Subject: Self-driving advertising robot for supermarkets

Hello,

We fit out supermarkets and sell advertising space in them. We want a self-driving robot that tours the shop floor, plays adverts on a tall screen and offers goods from three open shelves. We expect to place 100 a year.

Each shelf carries 10 kg. Shoppers help themselves, some from wheelchairs, so no shelf should be lower than 230 mm or higher than 900 mm. Staff must see over the robot: 1,350 mm at most. It has to turn on the spot inside a 650 mm circle. Two people lift it into a van, so keep it under 65 kg empty.

It drives at 1 m/s on the level and works 8 hours on a charge. Our shops are dry indoors (IP20 is enough), with 10 mm door sills and 1:12 ramps. On a dry level floor, fully loaded and at full speed, it must stand within 0.7 m of an emergency stop, and it must hold itself on the ramps. The stop must work even if the computer has hung.

It moves among people, trolleys and glass doors. It must notice them, and stop if it touches somebody. A 30 N push at 1.1 m height, from any side, must not lift a wheel. Staff must be able to wheel a stopped robot aside by hand. No cables within shoppers' reach, please, and a fitter should be able to change fuses and battery without taking down screen or shelves.

Two things are fixed. We buy 27 inch panels with the VESA 100 mount, used upright. Our charging docks have two level contact bars, 55 and 77 mm above the floor.

We understand that you work with the usual small-series suppliers: moulders, foundries, machine shops, sheet-metal and tube shops, printing bureaus, joiners, board assemblers and parts catalogues.

Kind regards

## Design

**What the shop floor asks**

I budget 55 kg empty. The parts add up to about 57, so I calculate with 57 kg, and 87 kg with 3 x 10 kg of goods. A 1:12 ramp then pulls with 854 N / 12 = 71 N, and rolling at 2 % adds 17 N. The hard cases are a sill under one end of a tall body, a stop with full shelves, and a push at the head with empty ones.

**A round base under an open rack**

A square base as wide as this one, 474 mm, would sweep 670 mm on its corners and miss the 650 mm circle. A round one sweeps only its own width. The shelves need open space above it. A single mast would stand among the goods, so two slim uprights rise at the sides, 35 mm behind the axle.

Each upright has a core of 48 x 16 mm aluminium 6063-T6. By estimate, a sideways push of 88 N at 1 m already rocks the loaded robot, and each core takes about half of that. At its upper foot screws this gives 44 N x 832 mm over a net section modulus of 1,018 mm³, or 36 MPa. The 6 mm steel deck takes both cores on folded tabs 64 mm wide. Their roots see 44 x 810 / 384 = 93 MPa, and run out in R10 reliefs because every sill loads them again.

**Driving wheels that stay down**

Two driven wheels and four casters bolted rigidly to one plate would fail at the first sill. With the front casters 10 mm up, the axle rises about 5 mm and the wheels hang. So the chassis stands on its casters, and each hub motor sits in a trailing arm that rises 11 mm and sinks 9 mm.

Independent arms would leave the body to roll on casters only 96 and 176 mm apart. A 40 x 8 mm cross beam ties the arms, and the wheels' 334 mm track steadies the body.

Each spring gives 3.4 N/mm x 20 mm = 68 N. Through the arm's levers, 68 x 148 / 98 = 103 N reaches the wheel, and the wheel's and arm's own weight brings that to about 145 N. The arm turns on a 10 mm pin in acetal bushes. Full thrust puts about 220 N on two bushes 10 mm long, roughly 1 MPa. The wheel stands 50 mm outboard of its arm; the beam takes most of that moment, and what it adds at the bushes' edges is to be tested.

**Grip for ramps, sills and stops**

The bought 6.5 inch hub motors give 5.5 N m each, or 133 N together at the tyre, against the 88 N that the loaded ramp asks. At 116 rpm they reach 1 m/s. At full thrust, the two 6003 bearings of a wheel share about 320 N. A side load of 70 N at the tread adds 70 x 82.5 / 28 = 206 N to each, still far below their static rating of about 3.2 kN. No reducer is needed.

Each motor has a spring-applied 6 N m brake, which closes when power fails. Grip sets the limit. Because the pivot lies ahead of the axle, braking unloads the wheels by 92 / 98 = 0.94 of the pull. At a friction of 0.5 that leaves 0.5 x 290 / 1.47 = 99 N. The loaded robot slows at 1.13 m/s² and stands after 0.44 m, plus 0.1 m for the brakes' delay. The same 99 N holds it on 6.6 degrees; the ramp has 4.8.

From rest and loaded, the rear casters ask about the motors' whole peak of 290 N at a 10 mm sill. I therefore take sills rolling, at 0.3 m/s.

The stop button's first contact feeds relay, precharge and brakes directly, so a hung computer can't keep the robot moving. The second inhibits the motor driver.

**Screen in front, goods behind**

The picture's centre is only 640 mm high. A shopper 1.5 m away with eyes at 1.6 m looks down at it by 33 degrees, and leaning the screen back by 12 leaves 21. An upright screen would give the top shelf more depth but face people's legs. The lean brings the screen's back to 65 mm before the axle at the top shelf, so all three identical shelves start at 54 mm.

The shelves are 2.5 mm aluminium with folded rims. Ten kilograms across the 316 mm between their screws bends the flat sheet to 14 MPa, without counting the rims. Steel brackets, dowelled and screwed to the cores, carry them. The screen stands on a foot under the lowest shelf, and two ears hold its upper end. A 4 mm toughened glass lies 3.5 mm before the panel and bears on a ledge, which leads a push past the display.

**A head that gets pushed**

People steer a stopped robot by its head, so that is no mere cover. A 3 mm steel frame bolts to both cores with three M5 a side and carries touch display, camera, light bar and shells. Two stays behind the stop button lead a blow into this frame. I estimate that the frame takes 130 N at the crown, which skids or tips the loaded robot, without a set.

**Noticing people and glass**

A lidar in the middle of the roof looks out under the lowest shelf. It can't see glass reliably or goods lying on the floor, so two ultrasonic sensors and a low depth camera face forward, with a second camera in the head. Safety edges clip to the chassis plate, about 1 mm behind the bumper band at front and rear.

**A day on one charge**

The robot draws 85 W, so 8 hours need 680 Wh. A lead-acid pack at 35 Wh/kg would weigh about 19 kg and break the mass limit. A 6 kg lithium iron phosphate pack holds 25.6 V x 30 Ah = 768 Wh, or 9 hours, and sits low between the wheels. Two nickel-plated brass strips, 14 mm high, meet the dock's bars at 55 and 77 mm.

**Making a hundred a year**

Injection moulds for shells of this size make no sense at 100 a year. Base, head and face are vacuum-formed in ABS over raised tools. That fixes the inside, where the fittings sit, and asks for 3 degrees of draft and routed openings. The small plastic pieces with bosses and undercuts are sintered in PA12 without tools.

Metal plates, brackets and covers are laser-cut and most are folded, which asks for bend radii, reliefs and rims that stop before round corners. Only swing arms and clevises need milling, for their bores and seats. Slots at the right-hand ends of shelves and foot take up the span between the uprights.

**Building and opening it**

The chassis is built first: wheels, battery, computer and boards. Then come deck, cores and wiring. The base shell drops over the cores. Shelves follow from the bottom up, then the head, and last the screen, which unplugs at its back. Leads climb beside the cores behind outer covers held by magnets.

The front cover opens to fuses, power board and computer. Once these and the lower camera are out, and the strap's four screws are undone from below, the battery slides out too. Motors and casters come off from below, the motors once their leads are unplugged at driver and power board.

**Check against the brief**

- Shelves: met. Their surfaces lie 264 to 810 mm high and carry 10 kg each.
- Height: met, 1,200 mm.
- Turning circle: met, about 559 mm over the front corners of the screen's foot.
- Mass: met on paper at 57 kg, 2 kg over my budget.
- Speed: met on the level. I hold it to 0.5 m/s down ramps.
- Run time: met with a new pack. It falls under 8 hours once 12 % of the capacity is gone; the pack must be replaced by then.
- Ramps: met dry. At a friction of 0.3 the loaded robot can slide when it faces downhill. Stronger springs must raise the wheels' 290 N to 320, which hold 0.3 x 320 / 1.28 = 75 N against 71, to be tested on a slippery ramp.
- Sills: to be tested, at 0.3 m/s.
- Stopping: 0.54 m by calculation, to be tested. With a hung computer: met, since the button's contacts act without it.
- 30 N push: to be tested. Empty, the rear casters lift at 39 N forward, and the front ones at 36 N to the rear after reversing. The stronger springs take 30 x 164 / (1,100 - 0.94 x 164) = 5 N off the first and 30 x 140 / (1,100 + 0.94 x 140) = 3 N off the second, so by calculation 34 and 33 N remain, a lead that a small error in the masses could use up. Sideways, the whole body rocks only at about 59 N, but play in the arms could lift a rear caster sooner.
- Noticing people and glass: to be tested. The uprights hide about 26 degrees of the lidar's view on each side. An ultrasonic sensor on each side must watch these gaps.
- Stopping on touch: to be tested at front and rear, missed at the sides. The corners of screen foot and shelves also overhang the bumper by 42 and 24 mm. The base's sides and these corners need safety edges too. A touch at full speed still pushes a person up to 0.54 m, so the robot must slow down near people, to a speed that tests set.
- Wheeling aside: missed with a flat battery, the main switch off or the stop button latched, when the brakes stay shut. Otherwise a button behind the rear hatch lifts them. Both brakes need a mechanical hand release that one person can hold while pushing at the head, and that closes them when let go.
- Cables: missed at one place, where two leads cross 65 mm from the right upright to the screen. A screwed-on duct must enclose them. The leads of the new safety edges on foot and shelves must run covered too.
- Fuses and battery: met, since screen and shelves stay on, but the battery is slow to change.
- VESA 100 and dock bars: met.
- IP20: missed from below, where gaps up to about 44 mm wide beside the tyres, and about 15 mm at the chassis plate's two notches behind the charging strips, let in a 12.5 mm ball. Guards must narrow them to under 12.5 mm and clear the moving tyres.
- A hundred a year: the processes suit it; not costed.

**Open points**

The model below doesn't have these changes yet.

- Its release waits for wheel springs, side sensors, safety edges, hand release, cable duct, guards underneath and the slower speed near people.
- It also waits for the tests named above.

design.py (build123d, millimetres) builds the pieces and their assembly, and ends with product, the parts list, where each made piece names the folder of its shop programs. Its other words: bodies: what moves as one, the first standing still; joins: how the copies of a body hold; joints: a tree, each at 0 in the pose drawn; holds_by: the pair that keeps a setting, or hand, or load; loose: taken away before the rest moves; stops: copies that meet at the end of a range; rolls: how it runs on the floor; springs: their two ends; cables: drawn only; order: each copy with the way it comes from, and how far; show: about six seconds of the product at work; along: threaded on before the wire is fixed; prop: only held or worked on; carries: the load of its use; yearly: how many are made in a year; spec: the ratings, loads, sizes and flows of such a product; drives: what moves each axis; tools: tool points with their payload. Part 1 of 4:

FILE: design.py
"""A self-driving shop robot with three shelves and an advertising screen.

+x is the rear (the shelf side), -y the robot's left. It drives toward -x.
"""
import functools
import math

from build123d import *


sin, cos, tan = (lambda angle, f=f: f(math.radians(angle)) for f in (math.sin, math.cos, math.tan))
X, Y, Z = Vector(1, 0, 0), Vector(0, 1, 0), Vector(0, 0, 1)
SIDES = (-1, 1)  # left, right; also front, rear
UPWARD = (Align.CENTER, Align.CENTER, Align.MIN)
DOWNWARD = (Align.CENTER, Align.CENTER, Align.MAX)


def facing(at, way, across=None):
    """The place at a point whose z points that way."""
    return Plane(origin=at, x_dir=across, z_dir=way).location


def corners(a, b, centre=(0, 0)):
    return [(centre[0] + i * a, centre[1] + k * b) for i in SIDES for k in SIDES]


# ---------------------------------------------------------------- standard sizes
PITCH = {3: 0.5, 4: 0.7, 5: 0.8, 6: 1, 8: 1.25, 10: 1.5}
CLEAR = {3: 3.4, 4: 4.5, 5: 5.5, 6: 6.6, 8: 9, 10: 10.5}
CAP_HEAD = {3: 5.5, 4: 7, 5: 8.5, 6: 10, 8: 13}  # ISO 4762
BUTTON_HEAD = {3: 5.7, 4: 7.6, 5: 9.5, 6: 10.5}  # ISO 7380
SUNK_HEAD = {3: 6.72, 4: 8.96, 5: 11.2}  # ISO 10642
KEY = {3: 2, 4: 2.5, 5: 3, 6: 4, 8: 5}
STANDOFF_HOLE = {3: 4.2, 4: 7.1}
CLINCH_HOLE, CLINCH_BODY = {4: 5.4, 5: 6.4}, {4: 7.9, 5: 8.7}  # self-clinching nuts
INSERT_D, INSERT_L = 5, 6  # M4 heat-set insert
MAGNET_D, MAGNET_T, MAGNET_PLAY = 6, 2, 0.3
THIN, PLATE, HEAVY = 2, 3, 6  # the sheet gauges
LEAD_IN, MOUTH = 0.4, 0.8  # chamfers of bores, and of forks and notches
EDGE_BREAK = 0.25  # on the cut edges of the large sheets that a hand meets; the small ones are tumbled
DOWEL_D, DOWEL_L, DOWEL_SLIP = 4, 12, 4.2  # ISO 2338 in reamed holes, H7; a painted sheet or a laser-cut slot slips over it
DOWEL_SLOT = 5  # of two dowels the left stands in a hole, and the right in a slot of this length that points at it and takes up their distance
SLOT_PLAY = 1.5  # each way, in the slotted holes that take up the span between the uprights
PLATE_BEND, HEAVY_BEND = 4, 8  # inside radii in 3 and 6 mm sheet; thinner sheet is bent at its thickness

# ---------------------------------------------------------------- base shell
SKIRT_Z, BASE_TOP, BASE_R, BASE_EDGE = 33, 208, 225, 6
SHELL_T = 3
SHELL_DRAFT = 3  # it is formed over a raised tool, which sets the inside with all its seats and keeps the roof thick
ROOF_Z, ROOF_R = BASE_TOP - SHELL_T, 210
BAND_STEP, BAND_LOW, BAND_HIGH, LEDGE_H = 3, 68, 100, 8  # the bumper band is low along the sides
RAMP = (51, 62)  # bearings from front and rear between which it steps down
ROOF_SCREWS, ROOF_WASHER = [(x, s * y) for x, y in ((-102, 156), (116, 163)) for s in SIDES], (12, 4.3, 1)  # DIN 9021, white nylon
HATCH_Z, HATCH_W, HATCH_H, HATCH_CORNER, HATCH_GAP = 180, 140, 32, 6, 0.6
PORT_SCREWS = [(186, s * 16) for s in SIDES]
PORT_X, PORT_WALL, PORT_LEDGE, PORT_PLAY, MAGNET_BEARING = 196, 2.5, 48, 1, 14  # switch bay behind the hatch
PORT_TOP = HATCH_Z + HATCH_H / 2 - PORT_PLAY
MAIN_SWITCH_Y, RELEASE_Y, USB_Y, RELEASE_HOLE = 36, 0, -36, 16.4  # the wheel release is a 16 mm button that springs back
NOTCH, NAIL_LIP, NAIL_UNDERCUT, NAIL_ROOM = (12, 3), 1.2, 2.5, 4  # in the hatch's right end, and the room behind it for a fingernail
STRIP_Z, STRIP_H, STRIP_SCREW = (55, 77), 14, 14.5  # charging strips, their screws so many degrees off the middle
LUG_SLEEVE_D = 5  # keeps the terminal's clamp off the plastic
SERVICE, SERVICE_Z, SERVICE_CORNER = (240, 124), 130, 5  # opening in the front
CLEAT_BEARING, CLEAT_Z, CLEAT = 29, (84, 178), (34, 16, 8)
SONAR_BEARING, SONAR_Z, SONAR_D, SLEEVE_D = 20, 160, 20, 24
CAMERA_W, CAMERA_H, CAMERA_D, CAMERA_SCREW, CAMERA_PLUG = 90, 25, 20, 22.5, -37  # depth camera, two M3 at 45
CAMERA_WINDOW, CAMERA_X, CAMERA_Z = (84, 22), -196, 166
COVER_RIB, COVER_RIB_Y, COVER_LEDGE_Y, COVER_PLAY = 8, 52, (45, 100), 0.3  # the service cover's ribs, and its ledges that bear on the deck
LIDAR_D, LIDAR_HEAD_D, LIDAR_HOLE, LIDAR_SCREW = 70, 50, 74, 20
LIDAR_HOLES, LIDAR_DOWELS = corners(LIDAR_SCREW, LIDAR_SCREW), [(0, s * 28) for s in SIDES]


def wall_r(z):
    """The base's radius above its bumper band."""
    return BASE_R + (BASE_TOP - z) * tan(SHELL_DRAFT)


def on_wall(bearing, z, proud=0):
    """A place on the base's side, square to it; bearing 0 is the rear."""
    out = Vector(cos(bearing), sin(bearing), 0)
    return facing(out * (wall_r(z) + proud) + Z * z, out * cos(SHELL_DRAFT) + Z * sin(SHELL_DRAFT), Z.cross(out))


# ---------------------------------------------------------------- chassis
CHASSIS_Z, CHASSIS_T, CHASSIS_R = 64, 8, 226
LUG_NOTCH, LUG_NOTCH_BEARING = (9, 40), 17.5  # depth and width; the strips' nuts and leads pass here
EDGE_BULB, EDGE_GRIP, EDGE_LIP = 5, 4, 2  # safety edges, clipped to the plate's rim behind the bumper band
FRONT_EDGE, REAR_EDGE, REAR_EDGE_PITCH = 96, 22, 35  # degrees
FLOOR_Z = CHASSIS_Z + CHASSIS_T
DECK_Z, DECK_R, DECK_FRONT, DECK_SIDE, DECK_BAY = 187, 212, -184, 182, (156, 84)
DECK_TOP = DECK_Z + HEAVY
DECK_TAB_W, DECK_RELIEF = 64, 10  # the tabs carry the whole body, and run out of the deck in half-round reliefs
POSTS, POST_D, POST_THREAD = corners(100, 170), 16, 14
BATTERY, TRAY_ENDS, TRAY_SIDE, HARNESS_X, HARNESS_Z = (170, 186, 106), (-45, 72), 94, (-35, 62), 160  # the tray's sides carry the chassis harness
STRAP_W, STRAP_END, STRAP_SCREWS = 60, 106, corners(98, 18)
BAY_X = 157  # computer and power board at the front, motor driver and control board at the rear
UNIT, UNIT_SCREWS = (97, 150), corners(35, 70)  # footprint of both
UNIT_END, UNIT_H, SOCKET_PITCH, SOCKET_Z = 62, 38, 18, (18, 31)  # their cases, with sockets in both ends
RACK_W, RACK_IN, RACK_END, RACK_H, RACK_GATE, RACK_SCREWS = 82, 80, 98, 50, (58, 40), corners(35, 91)  # the gate passes three USB plugs abreast
PLUGS = {  # grip and nose, as width, height and length or as diameter and length: USB A and C, HDMI type A, DC 5.5 x 2.1, SMA
    "USB A": ((16, 8, 28), (12, 4.5, 9)), "USB C": ((12.35, 6.5, 20), (8.4, 2.6, 6)), "HDMI": ((20, 10, 30), (14, 4.6, 9)), "DC": ((10, 28), (5.5, 9)), "Antenna": ((8, 16), (6.35, 5))}
PORTS = {  # the computer's sockets: plug, side, column, row
    "supply": ("DC", -1, 0, 1), "control": ("USB A", -1, 1, 1), "lower camera": ("USB A", -1, -1, 1), "head camera": ("USB A", -1, 1, 0), "touch": ("USB A", -1, 0, 0), "service": ("USB A", -1, -1, 0),
    "lidar": ("USB A", 1, 1, 1), "screen": ("HDMI", 1, 0, 0), "Wi-Fi": ("Antenna", 1, -1, 1), "4G": ("Antenna", 1, 0, 1)}
BOARD, BOARD_T, BOARD_HOLES, BOARD_STANDOFF = (160, 80), 1.6, corners(72, 29), 10
BOARD_Z = FLOOR_Z + RACK_H - THIN + BOARD_STANDOFF
FAN_AT, FAN_W, FAN_SCREWS = (132, 132), 40, corners(16, 16)
CAMERA_TAB_W = 58  # of the sheet behind each camera: it leaves the socket free for a USB C plug
CAMERA_BRACKET_X, CAMERA_BRACKET_TOP, CAMERA_BRACKET_LEG = -170, (20, 90), 24
CAMERA_BRACKET_SCREWS, CAMERA_DOWELS = ([(CAMERA_BRACKET_X, s * y) for s in SIDES] for y in (20, STRAP_W / 2 + 8))  # the battery's strap passes between the dowels
ANTENNAS = [(-140, s * 45) for s in SIDES]
POWER_PLUGS = {"battery": (-56, 31), "motors": (-30, 31), "right brake": (-15, 34), "stop": (-5, 34), "release": (5, 34), "button": (15, 34), "left brake": (25, 34), "control": (47, 34),
               "charger": (-34, -33), "switch": (-40, -20), "screen": (68, 18), "computer": (68, 0)}
CONTROL_PLUGS = {"left light": (-61, 33), "light bar": (-51, 33), "power": (-29, 33), "front edge": (-7, 33), "host": (6, 33), "cells": (22, 33), "fan": (50, 33), "right light": (60, 33),
                 "can": (-52, -32), "left sonar": (-28, -32), "rear edge": (0, -32), "right sonar": (28, -32)}

# ---------------------------------------------------------------- wheels and suspension
WHEEL_D, WHEEL_W, TRACK = 165, 42, 334  # 6.5 inch hub motor
AXLE_Z = WHEEL_D / 2
DRUM_D, SHAFT_D, SHAFT_FLATS, SHAFT_OUT = 132, 17, 15, 62
BRAKE_D, BRAKE_T, BRAKE_GAP = 88, 17, 1  # the motor's spring-applied brake, on its inner side
# The chassis stands on its four casters. Two trailing arms, tied by a cross beam, carry the hub motors, and a spring on each tail presses
# them to the floor with 290 N in all, 52 % of the weight empty and 34 % loaded. The beam makes their wide track hold the tall body sideways.
# Empty, the rear casters keep 40 N under the brakes' whole 145 N, and stay down to a push of 39 N at the stop button. Over a 10 mm sill
# both drive wheels keep their load, and driving presses them down: loaded and from rest, the front casters ask 180 N at a friction of 0.4,
# and the rear ones the motors' whole 290 N at 0.5, so the robot takes sills at 0.3 m/s
PIVOT_X, PIVOT_Z, PIN_D, PIN_PLAY = -98, 92, 10, 0.06
ARM_Y, ARM_W, ARM_HALF, ARM_TAIL, TAIL_Z = 117, 20, 12, 61, (91, 99)
NOSE_X, NOSE_L, NOSE_Z, NOSE_PLAY = -60, 28, 55, 5  # the nose reaches through the chassis plate to the cross beam
BEAM_W, BEAM_SCREW, BEAM_THREAD = 40, 7.5, 14
CLAMP_L, CLAMP_T, CLAMP_GAP, CLAMP_SCREW, CLAMP_THREAD = 46, 12, 0.5, 16, 11
BUSH_D, BUSH_L, BUSH_FLANGE_D, BUSH_FLANGE, BUSH_PRESS = 14, 9, 20, 1.3, 0.09
CLEVIS_L, CLEVIS_GAP, CLEVIS_EAR, CLEVIS_FLOOR = 34, 23, 9, 4
CLEVIS_SCREWS, CLEVIS_DOWELS = corners(11, 16), [(0, s * 16) for s in SIDES]
CLEVIS_W, CLEVIS_ROUND, CLEVIS_THREAD, CLEVIS_SLOT_DEPTH = CLEVIS_GAP + 2 * CLEVIS_EAR, 10, 10, 5
PIN_HEAD, CLIP_GROOVE, CLIP_T, PIN_TIP, PIN_CENTRE = (14, 2), 8, 1, 3, 2  # DIN 6799 8
SPRING_X, SPRING_D, SPRING_WIRE, SPRING_COILS, SPRING_FREE, SPRING_L = 50, 21, 2, 7, 63, 43  # 3.4 N/mm; the nut on its bolt sets the load
SPRING_BOLT, SPRING_WASHER = (6, 90), (22, 6.6, 2)  # DIN 440
GUIDE_BORE, GUIDE_HEAD = 11.5, (16.5, 6)  # a bush in the tail: it centres the spring, and swings clear of the bolt
BUFFER, BUMP_SLEEVE = (16, 6.5, 4), (16, 6.5, 20)  # rubber stops round the bolt, under the tail and inside the spring
BUMP, DROOP = 6.3, 5.5  # degrees: the drive wheels rise 11 and sink 9, for a 10 mm sill under any wheel or either end of a 1:12 ramp
FRONT_CASTERS = [(-179, s * 48) for s in SIDES]  # as far forward as they can swivel inside the skirt
REAR_CASTERS = [(155, s * 88) for s in SIDES]
CASTERS, CASTER_D, CASTER_W, CASTER_TRAIL = FRONT_CASTERS + REAR_CASTERS, 50, 46, 15
STEM_D, STEM_L, STEM_FLATS, STEM_WASHER = 10, 10, 17, (30, 10.5, 2.5)  # DIN 9021; the stems end in the plate, under computer and rear rack
CASTER_Z = CHASSIS_Z - STEM_WASHER[2]

# ---------------------------------------------------------------- uprights, shelves, screen
UP_R, UP_FRONT, UP_REAR, UP_HEM = 229, -4.6, 21.6, 180  # outer cover: radius, edges in degrees behind the axle, lower end
UP_IN, COVER_T, COVER_LIFT = 195.5, 1.5, 1.5  # inner cover; it ends clear of the formed roof
COVER_FOLDS = ((-8, 72, 31.5), (74, 60, 18))  # front and rear fold: x, angle, length
CORE_X, CORE_Y, CORE_W, CORE_T, CORE_Z = 35, UP_IN + COVER_T, 48, 16, (130, 984)
CORE_SCREW, CORE_SINK = 15, 1.5  # screws off the core's middle; the foot screws lie so far under the face
CATCH_D, CATCH_T, STRIKER_H, STRIKER_L = 10, 3, 3.5, 6  # magnet of the outer covers, and the M5 hexagon screw that it holds to
CORE_FOOT_Z, CORE_HEAD_Z, SADDLE_Z = (142, 168), (939, 957, 975), (300, 590, 860)  # screw rows; those of head frame and saddles stand in the core's middle
GROOVE_W, GROOVE_D, DIFFUSER_W = 12, 5.5, 16
LIGHT_Z, LIGHT_SLOT, LIGHT_W = (268, 878), 6, 10
SHELF_Z = (262, 535, 808)
SHELF_FRONT, SHELF_REAR, SHELF_SIDE, SHELF_RIM, SHELF_T = -54, 226, 178, 13, 2.5
SIDE_RIM_END, END_RIM_HALF, SHELF_CORNER = 184, 130, 110
SHELF_SCREWS = corners(45, 158, (CORE_X, 0))
BRACKET_W, BRACKET_H, BRACKET_DROP, DOWEL_DROP, BRACKET_IN = 70, 36, 20, 30, 147
BRACKET_Z = (SHELF_Z[0] - PLATE, *SHELF_Z[1:])  # the screen's foot lies between the lowest shelf and its brackets
TIE_Z, TIE_IN, TIE_FILLET = 908, 145, 4  # top and inner edge of the screen's ears, and the round in which each runs into its bend
SCREEN_LEAN, SCREEN_W, SCREEN_L, SCREEN_T, BEZEL_T = 12, 370, 760, 30, 26
SCREEN = Plane(origin=(-210, 0, SHELF_Z[0] + SCREEN_T * sin(SCREEN_LEAN)), x_dir=(0, 1, 0), z_dir=(cos(SCREEN_LEAN), 0, -sin(SCREEN_LEAN)))  # x across, y up, z into it
PICTURE, PANEL, PANEL_AT, GLASS_T, TAPE_T, VESA = (338, 600), (355, 622), 380, 4, 1, 50  # 27 inch, VESA 100
GLASS_Z, GLASS_GAP, PANEL_T = THIN + TAPE_T, 3.5, 13.5  # it takes 600 N in the middle of the glass to close the gap to the panel
LEDGE_Z = GLASS_Z + GLASS_T + TAPE_T  # the glass bears on a ledge, and that on the rim of the screen's back
CASE_SCREWS = (-140, 0, 140)  # across each end
CASE_SCREW_DEPTH, FOOT_SCREWS, TIE_SCREWS = 18, [(s * 110, 50) for s in SIDES], [(s * 162, 640) for s in SIDES]
VIDEO_AT, VIDEO_BOX, VIDEO_BOARD, VIDEO_SCREWS = 175, (260, 70, 20), (150, 50), corners(70, 20)
VIDEO_POSTS, VIDEO_FEEDS = ([(s * x, VIDEO_AT) for s in SIDES] for x in (116, 94))
FEED_D, FEED_X, FEED_Z, FEED_SLOT = 18, 3, 850, (30, 12)  # holes in the screen's back; exit from the right upright, which passes an HDMI plug of 20 x 10
INLET_AT, INLET, INLET_BOSS, INLET_SOCKET, INLET_SCREWS = (112, 602), (36, 44, 14), (17.4, 5.5), 9, [(0, s * 16) for s in SIDES]  # socket box on the screen's back

# ---------------------------------------------------------------- head, in its own leaning frame: x to the rear, z up the arch
HEAD_LEAN, HEAD_T = 25, 3
HEAD = Plane(origin=(4, 0, 1040), x_dir=(cos(HEAD_LEAN), 0, -sin(HEAD_LEAN)), z_dir=(sin(HEAD_LEAN), 0, cos(HEAD_LEAN)))
LEVEL = HEAD.location.inverse()  # the robot's frame, seen from the head's
FACE_X, PARTING_X, PARTING_GAP, ROOT_X, SEAM_Z, ROOT_Z = 3, 14, 0.4, 6, -70, -78
ARCH_FRONT = [(230, ROOT_Z), (230, -10), (230, 62), (205, 178), (0, 178)]
ARCH_REAR = [(125, 214, ROOT_Z), (70, 214, 40), (88, 216, 38), (102, 213, 171), (102, 0, 171)]  # Bezier of the rear edge
ARCH_THICK, ARCH_BEVEL, ARCH_EDGE = (21.5, 30), (12, 5), 5  # at the legs, at the top
ARCH_DRAFT = 3  # inside and outside, from the parting on
POD_PLAN = [(157, 0), (155, 60), (148, 110), (131, 152), (108, 184), (70, 207), (-10, 222)]  # the head's back, seen from above
POD_ARCH = [(206, -20), (205, 35), (184, 88), (143, 129), (85, 153), (0, 161)]  # inside the arch's thickness
KEEL_X, KEEL_R, KEEL_DRAFT, CHIN_RISE, CHIN_EDGE = 60, 16, 3, 22, 6
CHIN = Location((KEEL_X, 0, 0), (0, -HEAD_LEAN - CHIN_RISE, 0))  # the sloping underside: x along it, z into the head
JAW = Location((KEEL_X, 0, 0), (0, -KEEL_DRAFT, 0))  # the underside before the keel
LID_AT, LID, LID_CORNER, LID_ROWS, LID_SCREW_Y, SPEAKER_Y, SPEAKER_D = 54, (70, 200), 6, 27.5, 89, 58, 44
POWER_BUTTON_AT, BUTTON_D, BUTTON_HOLE = (60, -145), 16, 16.2
STOP_Z, STOP_X, STOP_CUP_D, CUP_PLAY, STOP_HOLE, STOP_KNOB_D, STOP_TRAVEL = 1098, 151, 50, 0.25, 22.3, 32, 4  # latched, the knob's rim still stands 7 out of the head
DISH_D, STOP_NUT_ROOM, KNOB_FLUTES = 36, 34, 12
STOP = LEVEL * facing((STOP_X, 0, STOP_Z), X, Y)
STAYS = [(s * 38, 112) for s in SIDES]
BAR_HALF, BAR_Z, BAR_SAG, BAR_W, BAR_X, BAR_T = 79, 159, 6.5, 13, 103, 8  # light bar
BAR_SPACERS, BAR_SPACER_L, BAR_PLUG = [(s * 45, 143) for s in SIDES], 60, (-20, 143)
FRAME_X, FRAME_LEG, JAW_SCREWS = 25, (-40, 26), [(-20, y) for y in (-150, -70, 70, 150)]
FRAME_T, FRAME_FILLET = PLATE, 8  # the head hangs on two necks of this sheet, rounded above and below; the robot is pushed by its head
WING_TIP = 10  # the frame's wings taper to so much round their lowest screws, clear of the shell
TOUCH, TOUCH_Z, TOUCH_EARS, TOUCH_EAR_X = (165, 104), 102, corners(90, 36), 14  # 7 inch touch display
EYE_Z, FACE_SCREWS = 50, [(s * y, z) for s in SIDES for y, z in ((180, 30), (125, 120))]
FACE_KNEE, FACE_EDGE, FACE_DRAFT = -38, 5, 3


def across_head(x):
    """The plane across the head at that depth, with the head's y and z as its own x and y."""
    return Plane.YZ.offset(x)


def seam_z(x):
    """The height at which the uprights' covers end, a millimetre under the head."""
    return HEAD.origin.Z + (SEAM_Z - 1) / cos(HEAD_LEAN) - (x - HEAD.origin.X) * tan(HEAD_LEAN)


def back_x(z):
    """Where the back of the screen is at that height."""
    return SCREEN.origin.X + SCREEN_T / cos(SCREEN_LEAN) + (z - SCREEN.origin.Z) * tan(SCREEN_LEAN)


# ---------------------------------------------------------------- features
def bore(d, depth):
    """A hole from each current location, down its z."""
    Cylinder(d / 2, depth, align=DOWNWARD, mode=Mode.SUBTRACT)


def dowel_slot(at, width=DOWEL_D):
    """The outline of the slot for a pair's right dowel."""
    with BuildSketch() as slot:
        with Locations(at):
            SlotOverall(DOWEL_SLOT, width, rotation=90)
    return slot.sketch


def blind_thread(d, depth):
    bore(d, depth)
    bore(round(d - PITCH[d], 1), depth + 3 * PITCH[d])


def sunk_hole(d, depth, under=0):
    """A clearance hole with the countersink for ISO 10642, whose head may lie under the face."""
    bore(CLEAR[d], depth)
    Cone(d / 4, SUNK_HEAD[d] / 2 + under, SUNK_HEAD[d] / 2 + under - d / 4, align=DOWNWARD, mode=Mode.SUBTRACT)


def fold(at, out, toward, t, leg, angle=90):
    """Section of a bend and its straight leg. It starts at a point of the sheet's inner face, heading out, and turns toward that side."""
    r = {PLATE: PLATE_BEND, HEAVY: HEAVY_BEND}.get(t, t)
    arc = lambda radius, a: Vector(radius * sin(a), r - radius * cos(a))
    run = Vector(cos(angle), sin(angle)) * leg
    with BuildSketch(Plane(origin=at, x_dir=out, z_dir=Vector(out).cross(Vector(toward)))) as section:
        with BuildLine():
            for radius in (r, r + t):
                ThreePointArc(arc(radius, 0), arc(radius, angle / 2), arc(radius, angle))
            Line(arc(r, 0), arc(r + t, 0))
            if leg:
                Polyline(arc(r, angle), arc(r, angle) + run, arc(r + t, angle) + run, arc(r + t, angle))
            else:
                Line(arc(r, angle), arc(r + t, angle))
        make_face()
    return section.sketch


def break_edges(part, by):
    """Chamfers a sheet along its outline, its openings and its holes; by = 0 leaves it as the laser cuts it."""
    normals = {}
    for face in part.faces():
        for edge in face.edges().filter_by(lambda e: e.length > (10 if e.geom_type == GeomType.LINE else 5)):
            normals.setdefault(edge, []).append(face.normal_at(edge @ 0.5))
    if by:
        chamfer([edge for edge, sides in normals.items() if sides[0].get_angle(sides[-1]) > 45], by)


def hat(inside, height, end, t):
    """Section of a hat in the XZ plane: half widths inside and over the feet, and the height inside."""
    with BuildSketch(Plane.XZ) as section:
        Polygon((-end, 0), (-inside, 0), (-inside, height), (inside, height), (inside, 0), (end, 0), (end, t), (inside + t, t), (inside + t, height + t), (-inside - t, height + t), (-inside - t, t), (-end, t), align=None)
        at = lambda *points: [v for v in section.vertices() if any(abs(abs(v.X) - x) + abs(v.Y - z) < 0.01 for x, z in points)]
        fillet(at((inside, 0), (inside + t, height + t)), 2 * t)
        fillet(at((inside, height), (inside + t, t)), t)
    return section.sketch


def turned(*outline):
    """A half section of (radius, z) points."""
    with BuildSketch(Plane.XZ) as section:
        Polygon(*outline, align=None)
    return section.sketch


# ================================================================ base
def base_section(bearing, band, solid):
    """The shell's section at a bearing, its bumper band ending at that height; solid: the room inside it instead."""
    with BuildSketch(Plane(origin=(0, 0, 0), x_dir=(cos(bearing), sin(bearing), 0), z_dir=(sin(bearing), -cos(bearing), 0))) as section:
        with BuildLine():
            ends = []
            for depth in (SHELL_T,) if solid else (0, SHELL_T):
                low, high = (band + s * LEDGE_H / 2 - depth / 4 for s in SIDES)
                band_at, wall_at = (lambda z: (wall_r(z) + BAND_STEP - depth, z)), (lambda z: (wall_r(z) - depth, z))
                ends.append((band_at(SKIRT_Z - solid), (ROOF_R, BASE_TOP - depth)))
                Line(ends[-1][0], band_at(low))
                Bezier(band_at(low), band_at(low + LEDGE_H / 4), wall_at(high - LEDGE_H / 4), wall_at(high))
                FilletPolyline(wall_at(high), wall_at(BASE_TOP - depth), ends[-1][1], radius=BASE_EDGE - depth)
            if solid:
                Polyline(ends[0][0], (ROOF_R, SKIRT_Z - solid), ends[0][1])
            else:
                for outside, inside in zip(*ends):
                    Line(outside, inside)
        make_face()
    return section.sketch


def base_wall(solid=0):
    """The side of the base, in sectors: high band, ramp, low band. solid: the room inside it, reaching so far under the skirt."""
    start, end = RAMP
    sectors = []
    for turn in (0, 180):
        sectors.append(revolve(base_section(turn - start, BAND_HIGH, solid), Axis.Z, 2 * start).solid())
        sectors.append(revolve(base_section(turn + end, BAND_LOW, solid), Axis.Z, 180 - 2 * end).solid())
        for s in SIDES:
            steps = [(start + (end - start) * k / 8, BAND_LOW + (BAND_HIGH - BAND_LOW) * (1 + cos(180 * k / 8)) / 2) for k in range(9)]
            sectors.append(loft([base_section(turn + s * bearing, band, solid) for bearing, band in steps]).solid())
    return sectors[0].fuse(*sectors[1:], glue=True)


UPRIGHT_SLOT = (CORE_X, CORE_Y + CORE_T / 2, CORE_W + 26, CORE_T + 2, 3.5)  # in the roof, for core and harness: x, y, length, width, corner
PLUG_SLOT = (FEED_X + 1, CORE_Y + 10.5, 14, 23, 3.5)  # its wider front end, which passes the leads' plugs
STRIP_R, STRIPS = wall_r(sum(STRIP_Z) / 2) + BAND_STEP, [on_wall(0, z, BAND_STEP) for z in STRIP_Z]
STRIP_SCREWS = [Location((0, 0, -STRIP_R), (0, s * STRIP_SCREW, 0)) * Location((0, 0, STRIP_R + PLATE)) for s in SIDES]
STRIP_HOLES = [strip * screw * Location((0, 0, -PLATE)) for strip in STRIPS for screw in STRIP_SCREWS]
PLAIN_HOLES, LUG_HOLES = STRIP_HOLES[::2], STRIP_HOLES[1::2]
SONARS = [on_wall(180 + s * SONAR_BEARING, SONAR_Z) for s in (1, -1)]
SERVICE_SCREWS = [on_wall(180 + s * CLEAT_BEARING, z, BAND_STEP * (z < BAND_HIGH)) * Rotation(0, 0, 90 - 90 * s) for s in SIDES for z in CLEAT_Z]


def through_wall(s, z, size, corner, gap=0):
    """An opening's outline, on a plane inside the rear (1) or front (-1) of the base."""
    with BuildSketch(Plane(origin=(s * 180, 0, z), x_dir=Y, z_dir=X * s)) as outline:
        RectangleRounded(size[0] - 2 * gap, size[1] - 2 * gap, corner - gap)
    return outline.sketch


def make_base_shell():
    wall = base_wall()
    with BuildPart() as shell:
        add(wall)
        with Locations((0, 0, ROOF_Z)):
            Cylinder(ROOF_R + 4, SHELL_T, align=UPWARD)
        with BuildSketch(Plane.XY.offset(BASE_TOP)):
            Circle(LIDAR_HOLE / 2)
            for x, y, *size in (UPRIGHT_SLOT, PLUG_SLOT):
                with Locations([(x, s * y) for s in SIDES]):
                    RectangleRounded(*size)
            with Locations(ROOF_SCREWS + PORT_SCREWS):
                Circle(CLEAR[4] / 2)
        extrude(amount=-SHELL_T - 1, mode=Mode.SUBTRACT)
        extrude(through_wall(1, HATCH_Z, (HATCH_W, HATCH_H), HATCH_CORNER), amount=60, mode=Mode.SUBTRACT)
        extrude(through_wall(-1, SERVICE_Z, SERVICE, SERVICE_CORNER), amount=60, mode=Mode.SUBTRACT)
        for places, d in ((LUG_HOLES, LUG_SLEEVE_D), (PLAIN_HOLES, CLEAR[3])):
            with Locations(places):
                Hole(d / 2, 2 * SHELL_T)
    return shell.part


def make_service_cover():
    """Closes the front of the base before fuses, power board, computer and battery, and carries both sonars. A blow on it goes into the deck by its ledges, and into the chassis by the safety edge."""
    inner, outer = COVER_LEDGE_Y
    top = SERVICE_Z + SERVICE[1] / 2 - 1
    with BuildPart() as ribs:
        revolve(ring_of_wall(1, SHELL_T + COVER_RIB, FLOOR_Z + 2 * EDGE_LIP, top), Axis.Z)
        with Locations([(-BASE_R, s * COVER_RIB_Y, SERVICE_Z) for s in SIDES]):
            Box(60, SHELL_T, SERVICE[1], mode=Mode.INTERSECT)
    with BuildPart() as cover:
        revolve(base_section(180 - RAMP[0], BAND_HIGH, 0), Axis.Z, 2 * RAMP[0])
        extrude(through_wall(-1, SERVICE_Z, SERVICE, SERVICE_CORNER, HATCH_GAP), amount=60, mode=Mode.INTERSECT)
        with BuildSketch(Plane.XY.offset(top)):
            Circle(BASE_R - 1)
            with Locations([(DECK_FRONT - COVER_PLAY, s * (inner + outer) / 2) for s in SIDES]):
                Rectangle(50, outer - inner, align=(Align.MAX, Align.CENTER), mode=Mode.INTERSECT)
        extrude(amount=-SHELL_T)
        add(ribs.part)
        with BuildSketch(Plane.YZ.offset(CAMERA_X)):
            with Locations((0, CAMERA_Z)):
                RectangleRounded(*CAMERA_WINDOW, HATCH_CORNER)
        extrude(amount=-40, mode=Mode.SUBTRACT)
        with Locations(SONARS):
            Hole(SLEEVE_D / 2, 2 * SHELL_T)
        with Locations(SERVICE_SCREWS):
            sunk_hole(4, SHELL_T + 1)
    return cover.part


def make_cover_cleat():
    """Bonded inside the shell beside the front opening; it takes one screw of the service cover."""
    r = wall_r(CLEAT_Z[1]) - SHELL_T
    with BuildPart() as cleat:
        with BuildSketch(Plane.XZ.shift_origin((0, 0, -r))):
            Circle(r)
            Circle(r - CLEAT[2], mode=Mode.SUBTRACT)
            with Locations((-7, 0)):
                Rectangle(CLEAT[0], 2 * r, align=(Align.MIN, Align.MIN), mode=Mode.INTERSECT)
        extrude(amount=CLEAT[1] / 2, both=True)
        Hole(INSERT_D / 2, CLEAT[2] + 1)
    return cleat.part


def ring_of_wall(outer, inner, low, high):
    """Half section of the base's side between two depths under its skin."""
    return turned((wall_r(low) - inner, low), (wall_r(low) - outer, low), (wall_r(high) - outer, high), (wall_r(high) - inner, high))


MAGNETS = [on_wall(s * MAGNET_BEARING, HATCH_Z, -SHELL_T) for s in SIDES]
NOTCH_PLACE = on_wall(math.degrees(math.asin((HATCH_W / 2 - HATCH_GAP) / BASE_R)), HATCH_Z)


def nail_room(top, depth):
    """Clears the room behind the hatch's notch, from so far under the skin."""
    with Locations(NOTCH_PLACE * Location((0, 0, -top))):
        Box(2 * (NOTCH[1] + NAIL_UNDERCUT), NOTCH[0], depth, align=DOWNWARD, mode=Mode.SUBTRACT)


def make_hatch():
    with BuildPart() as hatch:
        revolve(ring_of_wall(0, SHELL_T, HATCH_Z - HATCH_H, BASE_TOP), Axis.Z)
        with BuildSketch(Plane.YZ):
            with Locations((0, HATCH_Z)):
                RectangleRounded(HATCH_W - 2 * HATCH_GAP, HATCH_H - 2 * HATCH_GAP, HATCH_CORNER - HATCH_GAP)
            with Locations((HATCH_W / 2 - HATCH_GAP, HATCH_Z)):
                SlotOverall(NOTCH[0], 2 * NOTCH[1], rotation=90, mode=Mode.SUBTRACT)
        extrude(amount=2 * BASE_R, mode=Mode.INTERSECT)
        nail_room(NAIL_LIP, SHELL_T)
        with Locations(MAGNETS):
            Hole((MAGNET_D + MAGNET_PLAY) / 2, MAGNET_T)
    return hatch.part


def make_switch_bay():
    """Hangs under the roof behind the hatch, with main switch, wheel release button and USB socket. It goes in and out through the hatch's opening, where its leads are plugged."""
    with BuildPart() as bay:
        extrude(through_wall(1, HATCH_Z, (HATCH_W, HATCH_H), HATCH_CORNER, PORT_PLAY), amount=60)
        Cone(*[wall_r(z) - SHELL_T - 0.1 for z in (0, BASE_TOP)], BASE_TOP, align=UPWARD, mode=Mode.INTERSECT)
        split(bisect_by=Plane.YZ.offset(PORT_X - PORT_WALL))
        with Locations((PORT_X + 25, 0, HATCH_Z)):
            Box(50, 2 * PORT_LEDGE, 2 * (PORT_TOP - HATCH_Z - PORT_WALL), mode=Mode.SUBTRACT)
        with Locations([(PORT_X, y, PORT_TOP) for _, y in PORT_SCREWS]):
            Box(16, 2 * INSERT_D, INSERT_L + 1, align=(Align.MAX, Align.CENTER, Align.MAX))
        with Locations([(x, y, PORT_TOP) for x, y in PORT_SCREWS]):
            bore(INSERT_D, INSERT_L + 1)
        with BuildSketch(Plane.YZ.offset(PORT_X)):
            with Locations([(y, HATCH_Z) for y in (MAIN_SWITCH_Y, USB_Y)]):
                Rectangle(19.2, 12.9)  # the cut-out of a snap-in rocker switch
            with Locations((RELEASE_Y, HATCH_Z)):
                Circle(RELEASE_HOLE / 2)
        extrude(amount=-PORT_WALL, mode=Mode.SUBTRACT)
        nail_room(0, SHELL_T + NAIL_ROOM)
        with Locations(MAGNETS):
            Hole((MAGNET_D + MAGNET_PLAY) / 2, MAGNET_T)
    return bay.part


def make_charging_strip():
    """Rolled to the bumper band; x runs along it and z outward."""
    with BuildPart() as strip:
        with BuildSketch(Plane.XZ.shift_origin((0, 0, -STRIP_R))):
            Polygon((0, 0), (2 * STRIP_R * tan(STRIP_SCREW), 2 * STRIP_R), (-2 * STRIP_R * tan(STRIP_SCREW), 2 * STRIP_R), align=None)
        extrude(amount=STRIP_H / 2, both=True)
        with Locations(STRIP_SCREWS):
            Cylinder(STRIP_H / 2, 4 * PLATE)
        with BuildSketch(Plane.XZ.shift_origin((0, 0, -STRIP_R))):
            Circle(STRIP_R + PLATE)
            Circle(STRIP_R, mode=Mode.SUBTRACT)
        extrude(amount=STRIP_H, both=True, mode=Mode.INTERSECT)
        with Locations(STRIP_SCREWS):
            sunk_hole(3, 2 * PLATE)
    return strip.part


# ================================================================ chassis
def bay(s):
    """The middle of the front or rear electronics bay, x outward."""
    return Location((s * BAY_X, 0, FLOOR_Z), (0, 0, 90 - 90 * s))


def plan_of(place, points):
    return [tuple(round(v, 3) for v in (place * Location(p)).position)[:2] for p in points]


CLEVIS_HOLES, CHASSIS_DOWELS = ([(PIVOT_X + a, s * ARM_Y + b) for s in SIDES for a, b in points] for points in (CLEVIS_SCREWS, CLEVIS_DOWELS))
UNIT_HOLES = [p for s in SIDES for p in plan_of(bay(s), UNIT_SCREWS)]
RACK_HOLES = [p for s in SIDES for p in plan_of(bay(s), RACK_SCREWS)]
FAN_HOLES = plan_of(Location(FAN_AT), FAN_SCREWS)
SPRINGS = [(SPRING_X, s * ARM_Y) for s in SIDES]
CHASSIS_THREADS = {4: UNIT_HOLES + RACK_HOLES, 3: FAN_HOLES, SPRING_BOLT[0]: SPRINGS, STEM_D: CASTERS}


def make_chassis_plate(edge=EDGE_BREAK):
    with BuildPart() as plate:
        with BuildSketch() as outline:
            Circle(CHASSIS_R)
            with Locations([Rotation(0, 0, s * LUG_NOTCH_BEARING) * Location((CHASSIS_R, 0)) for s in SIDES]):
                Rectangle(2 * LUG_NOTCH[0], LUG_NOTCH[1], mode=Mode.SUBTRACT)
            tyre, brake, clamp = (WHEEL_D + 11) / 2, (BRAKE_D + 6) / 2, (CLAMP_L + 18) / 2
            for front, rear, inner in ((-tyre, tyre, (TRACK - WHEEL_W) / 2 - 3), (-brake, brake, ARM_Y + ARM_W / 2 - 2), (NOSE_X - NOSE_L / 2 - NOSE_PLAY, clamp, TRACK / 2 - SHAFT_OUT - 3)):
                with Locations([((front + rear) / 2, s * (inner + 70)) for s in SIDES]):
                    Rectangle(rear - front, 140, mode=Mode.SUBTRACT)
            fillet(outline.vertices(), 3)
            for points, d in ((POSTS, CLEAR[8]), (CLEVIS_HOLES + STRAP_SCREWS, CLEAR[5]), (CHASSIS_DOWELS, DOWEL_D), ([FAN_AT], FAN_W - 4), *((p, d) for d, p in CHASSIS_THREADS.items())):
                with Locations(points):
                    Circle(d / 2, mode=Mode.SUBTRACT)
        extrude(amount=CHASSIS_T)
        break_edges(plate.part, edge)
    return plate.part


DECK_WINDOWS = (((-115, 0), (80, 224)), ((104, 0), (60, 200)))
CORE_FOOT_HOLES = [(CORE_X + a * CORE_SCREW, s * CORE_Y, z) for s in SIDES for a in SIDES for z in CORE_FOOT_Z]


def make_deck():
    """Carries lidar, lower camera and shell, and on its top the body's harness, clear of the tyres; its two tabs take the uprights. Drawn at its height."""
    root_y = CORE_Y - HEAVY - HEAVY_BEND
    with BuildPart() as deck:
        with BuildSketch(Plane.XY.offset(DECK_Z)) as outline:
            Circle(DECK_R)
            with Locations((DECK_FRONT, 0)):
                Rectangle(2 * DECK_R, 2 * DECK_SIDE, align=(Align.MIN, Align.CENTER), mode=Mode.INTERSECT)
            with Locations((DECK_BAY[0], 0)):
                Rectangle(100, 2 * DECK_BAY[1], align=(Align.MIN, Align.CENTER), mode=Mode.SUBTRACT)
            fillet(outline.vertices(), 6)
            with Locations((CORE_X, 0)):
                Rectangle(DECK_TAB_W, 2 * root_y)
            with Locations(corners(DECK_TAB_W / 2 + DECK_RELIEF, DECK_SIDE, (CORE_X, 0))):
                Circle(DECK_RELIEF, mode=Mode.SUBTRACT)
            for at, size in DECK_WINDOWS:
                with Locations(at):
                    RectangleRounded(*size, 12, mode=Mode.SUBTRACT)
            for points, d in ((POSTS, CLEAR[8]), (ROOF_SCREWS, STANDOFF_HOLE[4]), (CAMERA_BRACKET_SCREWS, 4), (LIDAR_DOWELS + CAMERA_DOWELS, DOWEL_D)):
                with Locations(points):
                    Circle(d / 2, mode=Mode.SUBTRACT)
        extrude(amount=HEAVY)
        with Locations([facing((x, y, DECK_Z), -Z) for x, y in LIDAR_HOLES]):
            sunk_hole(3, HEAVY)
        for s in SIDES:
            extrude(fold((CORE_X, s * root_y, DECK_Z), Y * s, -Z, HEAVY, DECK_Z - HEAVY_BEND - CORE_Z[0]), amount=DECK_TAB_W / 2, both=True)
        with Locations([facing(p, (0, p[1], 0)) for p in CORE_FOOT_HOLES]):
            bore(5, HEAVY)
    return deck.part


POST_L = DECK_Z - FLOOR_Z


def make_deck_post():
    with BuildPart() as post:
        Cylinder(POST_D / 2, POST_L, align=UPWARD)
        chamfer(post.edges().filter_by(GeomType.CIRCLE), 0.5)
        with Locations(facing((0, 0, POST_L), Z), facing((0, 0, 0), -Z)):
            blind_thread(8, POST_THREAD)
    return post.part


CAMERA_HOLES = [facing((CAMERA_X, s * CAMERA_SCREW, CAMERA_Z), -X) for s in SIDES]


def make_camera_bracket():
    """Hangs the lower camera under the deck, on two dowels in a hole and a slot, so that it goes back as it was calibrated. Drawn in place."""
    root = Vector(CAMERA_X + PLATE + PLATE_BEND, 0, DECK_Z - PLATE)
    with BuildPart() as bracket:
        with BuildSketch(Plane.XY.offset(root.Z)):
            with Locations((root.X, 0)):
                Rectangle(CAMERA_BRACKET_X - root.X, CAMERA_TAB_W, align=(Align.MIN, Align.CENTER))
            with Locations((CAMERA_BRACKET_X, 0)):
                RectangleRounded(*CAMERA_BRACKET_TOP, 4)
            for points, d in ((CAMERA_BRACKET_SCREWS, CLEAR[4]), (CAMERA_DOWELS[:1], DOWEL_D)):
                with Locations(points):
                    Circle(d / 2, mode=Mode.SUBTRACT)
            add(dowel_slot(CAMERA_DOWELS[1], DOWEL_SLIP), mode=Mode.SUBTRACT)
        extrude(amount=PLATE)
        extrude(fold(root, -X, -Z, PLATE, CAMERA_BRACKET_LEG), amount=CAMERA_TAB_W / 2, both=True)
        with Locations(CAMERA_HOLES):
            bore(CLEAR[3], PLATE)
    return bracket.part


TRAY_HALF = BATTERY[1] / 2 + 0.5 + THIN  # over its sides


def make_battery_tray():
    length, middle, half = TRAY_ENDS[1] - TRAY_ENDS[0], sum(TRAY_ENDS) / 2, TRAY_HALF - 2 * THIN
    with BuildPart() as tray:
        with BuildSketch():
            with Locations((middle, 0)):
                Rectangle(length, 2 * half)
            RectangleRounded(2 * STRAP_END, STRAP_W, 4)
            with Locations(STRAP_SCREWS):
                Circle(CLEAR[5] / 2, mode=Mode.SUBTRACT)
            with Locations([(middle, s * 55) for s in SIDES]):
                RectangleRounded(length - 40, 36, 10, mode=Mode.SUBTRACT)
        extrude(amount=THIN)
        for s in SIDES:
            extrude(fold((middle, s * half, THIN), Y * s, Z, THIN, TRAY_SIDE), amount=length / 2, both=True)
    return tray.part


PAD, PAD_T = (140, 50), 4
STRAP_H = BATTERY[2] + PAD_T - 1.3  # the pad is squeezed by a third


def make_battery_strap():
    with BuildPart() as strap:
        extrude(hat(BATTERY[0] / 2 + 0.5, STRAP_H, STRAP_END, THIN), amount=STRAP_W / 2, both=True)
        with Locations([(x, y, THIN) for x, y in STRAP_SCREWS]):
            bore(CLINCH_HOLE[5], THIN)
    return strap.part


def make_battery_pad():
    with BuildPart() as pad:
        with BuildSketch():
            RectangleRounded(*PAD, 5)
        extrude(amount=PAD_T)
    return pad.part


def make_board_rack():
    """Straddles the driver or the computer on four legs, between which their plugs pass, and carries a board; x runs across the robot."""
    with BuildPart() as rack:
        extrude(hat(RACK_IN, RACK_H - THIN, RACK_END, THIN), amount=RACK_W / 2, both=True)
        with Locations([(y, -x, THIN) for x, y in RACK_SCREWS]):
            bore(CLEAR[4], THIN)
        with BuildSketch(Plane.XY.offset(RACK_H)):
            RectangleRounded(90, 40, 8)
            with Locations(BOARD_HOLES):
                Circle(STANDOFF_HOLE[3] / 2)
        extrude(amount=-THIN, mode=Mode.SUBTRACT)
        with BuildSketch(Plane.YZ):
            RectangleRounded(RACK_GATE[0], 2 * RACK_GATE[1], 5)
        extrude(amount=RACK_END, both=True, mode=Mode.SUBTRACT)
    return rack.part


def make_power_board():
    with BuildPart() as board:
        with BuildSketch():
            RectangleRounded(*BOARD, 3)
            with Locations(BOARD_HOLES):
                Circle(1.6, mode=Mode.SUBTRACT)
        extrude(amount=BOARD_T)
    return board.part


def make_control_board():
    return make_power_board()  # the two share outline and holes


# ================================================================ suspension
AXLE = (-PIVOT_X, AXLE_Z - PIVOT_Z)  # seen from the pivot
CLAMP_FACE = AXLE[1] - SHAFT_FLATS / 2 + CLAMP_GAP
CLEVIS_H = PIVOT_Z - FLOOR_Z
CLEVIS_TOP = CLEVIS_H + 12


def make_pivot_clevis():
    with BuildPart() as clevis:
        with BuildSketch(Plane.XZ) as side:
            Rectangle(CLEVIS_L, CLEVIS_TOP, align=(Align.CENTER, Align.MIN))
            fillet(side.vertices().group_by(Axis.Y)[-1], CLEVIS_ROUND)
            with Locations((0, CLEVIS_H)):
                Circle(PIN_D / 2, mode=Mode.SUBTRACT)
        extrude(amount=CLEVIS_W / 2, both=True)
        with Locations((0, 0, CLEVIS_FLOOR)):
            Box(CLEVIS_L, CLEVIS_GAP, 2 * CLEVIS_H, align=UPWARD, mode=Mode.SUBTRACT)
        with BuildSketch(Plane.YZ):
            with Locations((0, CLEVIS_TOP)):
                Trapezoid(CLEVIS_GAP + 2 * MOUTH, 2 * MOUTH, 45, align=(Align.CENTER, Align.MIN), rotation=180)
        extrude(amount=CLEVIS_L / 2, both=True, mode=Mode.SUBTRACT)
        chamfer([e for e in clevis.edges().filter_by(GeomType.CIRCLE) if abs(e.radius - PIN_D / 2) < 0.01 and abs(e.arc_center.Y) > CLEVIS_GAP / 2 + 1], LEAD_IN)
        with Locations([facing((x, y, 0), -Z) for x, y in CLEVIS_SCREWS]):
            blind_thread(5, CLEVIS_THREAD)
        with Locations(facing(CLEVIS_DOWELS[0], -Z)):
            bore(DOWEL_D, CLEVIS_THREAD)
        extrude(dowel_slot(CLEVIS_DOWELS[1]), amount=CLEVIS_SLOT_DEPTH, mode=Mode.SUBTRACT)
    return clevis.part


NOSE, TAIL = (NOSE_X - PIVOT_X, NOSE_Z - PIVOT_Z), (SPRING_X - PIVOT_X, TAIL_Z[1] - PIVOT_Z)  # the seats of cross beam and spring, seen from the pivot
TAIL_T, BEAM_Z = TAIL_Z[1] - TAIL_Z[0], NOSE_Z - CHASSIS_T
BEAM_HOLES = corners(BEAM_SCREW, ARM_Y, (NOSE_X, 0))

def make_swing_arm():
    """About its pivot. The motor shaft's flats are clamped in the notch, the cross beam is screwed under the nose, and the spring stands on the tail."""
    nose, heel, end = [NOSE[0] + s * NOSE_L / 2 for s in SIDES], AXLE[0] + CLAMP_L / 2, ARM_TAIL - PIVOT_X
    under, step = TAIL[1] - TAIL_T, ARM_HALF - TAIL[1]
    hollows = [(nose[0], -ARM_HALF), (nose[1], CLAMP_FACE), (heel + 8, under), (heel + step, TAIL[1])]
    with BuildPart() as arm:
        with BuildSketch(Plane.XZ) as side:
            Polygon((0, -ARM_HALF), hollows[0], *[(x, NOSE[1]) for x in nose], hollows[1], (heel, CLAMP_FACE), hollows[2], (end, under), (end, TAIL[1]), hollows[3], (heel, ARM_HALF), (0, ARM_HALF), align=None)
            Circle(ARM_HALF)
            fillet([side.vertices().sort_by_distance(Vector(point))[0] for point in hollows], 8)
            with Locations((AXLE[0], AXLE[1] + SHAFT_FLATS / 2)):
                RectangleRounded(SHAFT_D + 0.1, 2 * SHAFT_D, 4.2, align=(Align.CENTER, Align.MAX), mode=Mode.SUBTRACT)
            chamfer(side.vertices().sort_by_distance((AXLE[0], CLAMP_FACE, 0))[:2], MOUTH)
            Circle(BUSH_D / 2, mode=Mode.SUBTRACT)
        extrude(amount=ARM_W / 2, both=True)
        chamfer(arm.edges().filter_by(GeomType.CIRCLE).filter_by(lambda e: abs(e.radius - BUSH_D / 2) < 0.01), LEAD_IN)
        with Locations((TAIL[0], 0, TAIL[1])):
            CounterSinkHole(BUSH_D / 2, BUSH_D / 2 + LEAD_IN, TAIL_T, counter_sink_angle=90)
        with Locations([facing((AXLE[0] + s * CLAMP_SCREW, 0, CLAMP_FACE), -Z) for s in SIDES]):
            blind_thread(6, CLAMP_THREAD)
        with Locations([facing((NOSE[0] + s * BEAM_SCREW, 0, NOSE[1]), -Z) for s in SIDES]):
            blind_thread(6, BEAM_THREAD)
    return arm.part


def make_cross_beam():
    """Ties both swing arms under the chassis plate, and is cut from the same sheet."""
    with BuildPart() as beam:
        with BuildSketch():
            RectangleRounded(BEAM_W, 2 * ARM_Y + ARM_W, 3)
            with Locations(corners(BEAM_SCREW, ARM_Y)):
                Circle(CLEAR[6] / 2, mode=Mode.SUBTRACT)
        extrude(amount=CHASSIS_T)
    return beam.part


GUIDE_L = TAIL_T - 1


def make_spring_guide():
    r, head, bore_r = (BUSH_D + BUSH_PRESS) / 2, GUIDE_HEAD[0] / 2, GUIDE_BORE / 2
    with BuildPart() as guide:
        revolve(turned((bore_r, -GUIDE_L), (r - 0.3, -GUIDE_L), (r, 0.8 - GUIDE_L), (r, 0), (head, 0), (head, GUIDE_HEAD[1] - LEAD_IN), (head - LEAD_IN, GUIDE_HEAD[1]), (bore_r, GUIDE_HEAD[1])), Axis.Z)
    return guide.part


def make_wheel_spring():
    with BuildPart() as spring:
        with BuildSketch():
            Circle(SPRING_D / 2)
            Circle(SPRING_D / 2 - SPRING_WIRE, mode=Mode.SUBTRACT)
        extrude(amount=SPRING_L)
    return spring.part


def make_shaft_clamp():
    with BuildPart() as clamp:
        with BuildSketch():
            RectangleRounded(CLAMP_L, ARM_W, 3)
            with Locations([(s * CLAMP_SCREW, 0) for s in SIDES]):
                Circle(CLEAR[6] / 2, mode=Mode.SUBTRACT)
        extrude(amount=CLAMP_T)
    return clamp.part


BUSH_BORE = PIN_D + 0.1  # the press fit closes it to about 10


def make_pivot_bush():
    r = (BUSH_D + BUSH_PRESS) / 2
    with BuildPart() as bush:
        revolve(turned((BUSH_BORE / 2, -BUSH_L), (r - 0.3, -BUSH_L), (r, 0.8 - BUSH_L), (r, 0), (BUSH_FLANGE_D / 2, 0), (BUSH_FLANGE_D / 2, BUSH_FLANGE), (BUSH_BORE / 2, BUSH_FLANGE)), Axis.Z)
    return bush.part


PIN_GRIP = CLEVIS_W + 0.2
PIN_L = PIN_GRIP + CLIP_T + 0.1 + PIN_TIP


def make_pivot_pin():
    r, head, groove = (PIN_D - PIN_PLAY) / 2, PIN_HEAD[0] / 2, CLIP_GROOVE / 2
    with BuildPart() as pin:
        revolve(turned((0, PIN_HEAD[1]), (head, PIN_HEAD[1]), (head, 0), (r, 0), (r, -PIN_GRIP), (groove, -PIN_GRIP), (groove, PIN_TIP - PIN_L), (r, PIN_TIP - PIN_L), (r, 0.8 - PIN_L), (r - 0.8, -PIN_L), (PIN_CENTRE * tan(30), -PIN_L), (0, PIN_CENTRE - PIN_L)), Axis.Z)
    return pin.part


# ================================================================ uprights
FIXING_Z, DOWEL_Z = ([z - drop for z in (*BRACKET_Z, TIE_Z)] for drop in (BRACKET_DROP, DOWEL_DROP))  # rows of the brackets and the screen's ears


def core_section():
    """The extruded section: solid, with a stepped groove for the light on the inner side (y = 0)."""
    with BuildSketch() as section:
        with Locations((0, CORE_T / 2)):
            RectangleRounded(CORE_W, CORE_T, 1)
        Rectangle(GROOVE_W, 2 * GROOVE_D, mode=Mode.SUBTRACT)
        Rectangle(DIFFUSER_W + 0.4, 2 * THIN, mode=Mode.SUBTRACT)
    return section.sketch


def core_rows(heights, y, way):
    return [facing((s * CORE_SCREW, y, z), way) for z in heights for s in SIDES]


def make_upright_core():
    """Drawn at its height."""
    with BuildPart() as core:
        with BuildSketch(Plane.XY.offset(CORE_Z[0])):
            add(core_section())
        extrude(amount=CORE_Z[1] - CORE_Z[0])
        with Locations(core_rows(FIXING_Z, 0, -Y)):
            bore(5, CORE_T)
        with Locations(core_rows(DOWEL_Z, 0, -Y)):
            bore(DOWEL_D, CORE_T)
        with Locations(core_rows(CORE_FOOT_Z, CORE_T, Y)):
            sunk_hole(5, CORE_T, CORE_SINK)
        with Locations([facing((0, CORE_T, z), Y) for z in SADDLE_Z + CORE_HEAD_Z]):
            bore(5, CORE_T)
    return core.part


LIGHT_SLOTS = [(low + SHELF_RIM, high - BRACKET_H - 6) for low, high in zip(SHELF_Z, (*SHELF_Z[1:], TIE_Z))]


@functools.cache
def inner_cover():
    """The right one, drawn in place."""
    low, roots = BASE_TOP + COVER_LIFT, [x - s * 2 * COVER_T * tan(angle / 2) for s, (x, angle, _) in zip(SIDES, COVER_FOLDS)]
    with BuildPart() as cover:
        with BuildSketch(Plane.XZ.offset(-CORE_Y)):
            Polygon((roots[0], low), (roots[1], low), *[(x, seam_z(x)) for x in roots[::-1]], align=None)
            for rows, d in ((FIXING_Z, CLEAR[5]), (DOWEL_Z, CLEAR[4])):
                with Locations([(CORE_X + s * CORE_SCREW, z) for s in SIDES for z in rows]):
                    Circle(d / 2, mode=Mode.SUBTRACT)
            for start, end in LIGHT_SLOTS:
                with Locations((CORE_X, (start + end) / 2)):
                    SlotOverall(end - start, LIGHT_SLOT, rotation=90, mode=Mode.SUBTRACT)
        extrude(amount=COVER_T)
        for s, root, (x, angle, length) in zip(SIDES, roots, COVER_FOLDS):
            way, setback = Vector(s * cos(angle), sin(angle)), abs(x - root)
            start = Vector(x, UP_IN) + way * setback
            extrude(fold((root, CORE_Y, low), X * s, Y, COVER_T, 0, angle), amount=seam_z(max(root, start.X)) - low, dir=Z)
            end, leg = start + way * (length - setback), length - setback
            with BuildSketch(Plane(origin=start, x_dir=way, z_dir=way.cross(Z))):
                Polygon((0, low), (leg, low), (leg, seam_z(end.X)), (0, seam_z(max(root, start.X))), align=None)
            extrude(amount=-s * COVER_T)
    return cover.part


def make_right_inner_cover(edge=EDGE_BREAK):
    with BuildPart() as cover:
        add(inner_cover())
        with BuildSketch(Plane.XZ.offset(-CORE_Y)):
            with Locations((FEED_X, FEED_Z)):
                SlotOverall(*FEED_SLOT, rotation=90)  # for the screen's cables
        extrude(amount=COVER_T, mode=Mode.SUBTRACT)
        break_edges(cover.part, edge)
    return cover.part


def make_left_inner_cover(edge=EDGE_BREAK):
    with BuildPart() as cover:
        add(mirror(inner_cover(), Plane.XZ, mode=Mode.PRIVATE))
        break_edges(cover.part, edge)
    return cover.part


UP_MIDDLE, UP_HALF = (UP_FRONT + UP_REAR) / 2, (UP_REAR - UP_FRONT) / 2
UP_TOPS = [seam_z(UP_R * sin(angle)) - 0.5 for angle in (UP_FRONT, UP_REAR)]


@functools.cache
def make_right_outer_cover():
    """A strip of the base's own cylinder that laps over its side; drawn in place."""
    with BuildPart() as cover:
        with BuildSketch(Plane.XZ.rotated((0, 0, 90 - UP_REAR))):
            with Locations((UP_R, UP_HEM)):
                Rectangle(THIN, UP_TOPS[0] + 5 - UP_HEM, align=(Align.MAX, Align.MIN))
        revolve(axis=Axis.Z, revolution_arc=2 * UP_HALF)
        along, half = Vector(cos(UP_MIDDLE), -sin(UP_MIDDLE)), (UP_R - THIN / 2) * sin(UP_HALF)
        split(bisect_by=Plane(origin=(0, 0, sum(UP_TOPS) / 2), z_dir=along * (UP_TOPS[0] - UP_TOPS[1]) + Z * 2 * half), keep=Keep.BOTTOM)
    return cover.part


def make_left_outer_cover():
    with BuildPart() as cover:
        add(mirror(make_right_outer_cover(), Plane.XZ, mode=Mode.PRIVATE))
    return cover.part


SADDLE_H = 20


def make_cover_saddle():
    """Bonded to the outer cover. It straddles the core, and its magnet holds to a screw's head there."""
    face = CORE_Y + CORE_T
    with BuildPart() as saddle:
        with BuildSketch():
            with Locations((-CORE_X, -face)):
                Circle(UP_R - THIN)
            with Locations((0, -2.5)):
                Rectangle(CORE_W + 5, 20, align=(Align.CENTER, Align.MIN), mode=Mode.INTERSECT)
            Rectangle(CORE_W + 0.5, 5, align=(Align.CENTER, Align.MAX), mode=Mode.SUBTRACT)
            with Locations((-16, 6.5)):
                RectangleRounded(15, 7, 2, mode=Mode.SUBTRACT)
        extrude(amount=SADDLE_H / 2, both=True)
        with Locations(facing((0, 0, 0), -Y)):
            bore(CATCH_D + MAGNET_PLAY, STRIKER_H + CATCH_T)
    return saddle.part


LIGHT_L = LIGHT_Z[1] - LIGHT_Z[0]


def make_light_strip():
    with BuildPart() as board:
        Box(LIGHT_L, LIGHT_W, BOARD_T, align=UPWARD)
    return board.part


def make_light_diffuser():
    with BuildPart() as diffuser:
        Box(LIGHT_L, DIFFUSER_W, THIN, align=UPWARD)
    return diffuser.part


# ================================================================ shelves and screen
def span_holes():
    """The holes for the brackets' screws: round ones on the left locate the sheet, slots on the right take up the span."""
    with BuildSketch() as holes:
        with Locations([p for p in SHELF_SCREWS if p[1] < 0]):
            Circle(CLEAR[5] / 2)
        with Locations([p for p in SHELF_SCREWS if p[1] > 0]):
            SlotCenterToCenter(2 * SLOT_PLAY, CLEAR[5], rotation=90)
    return holes.sketch
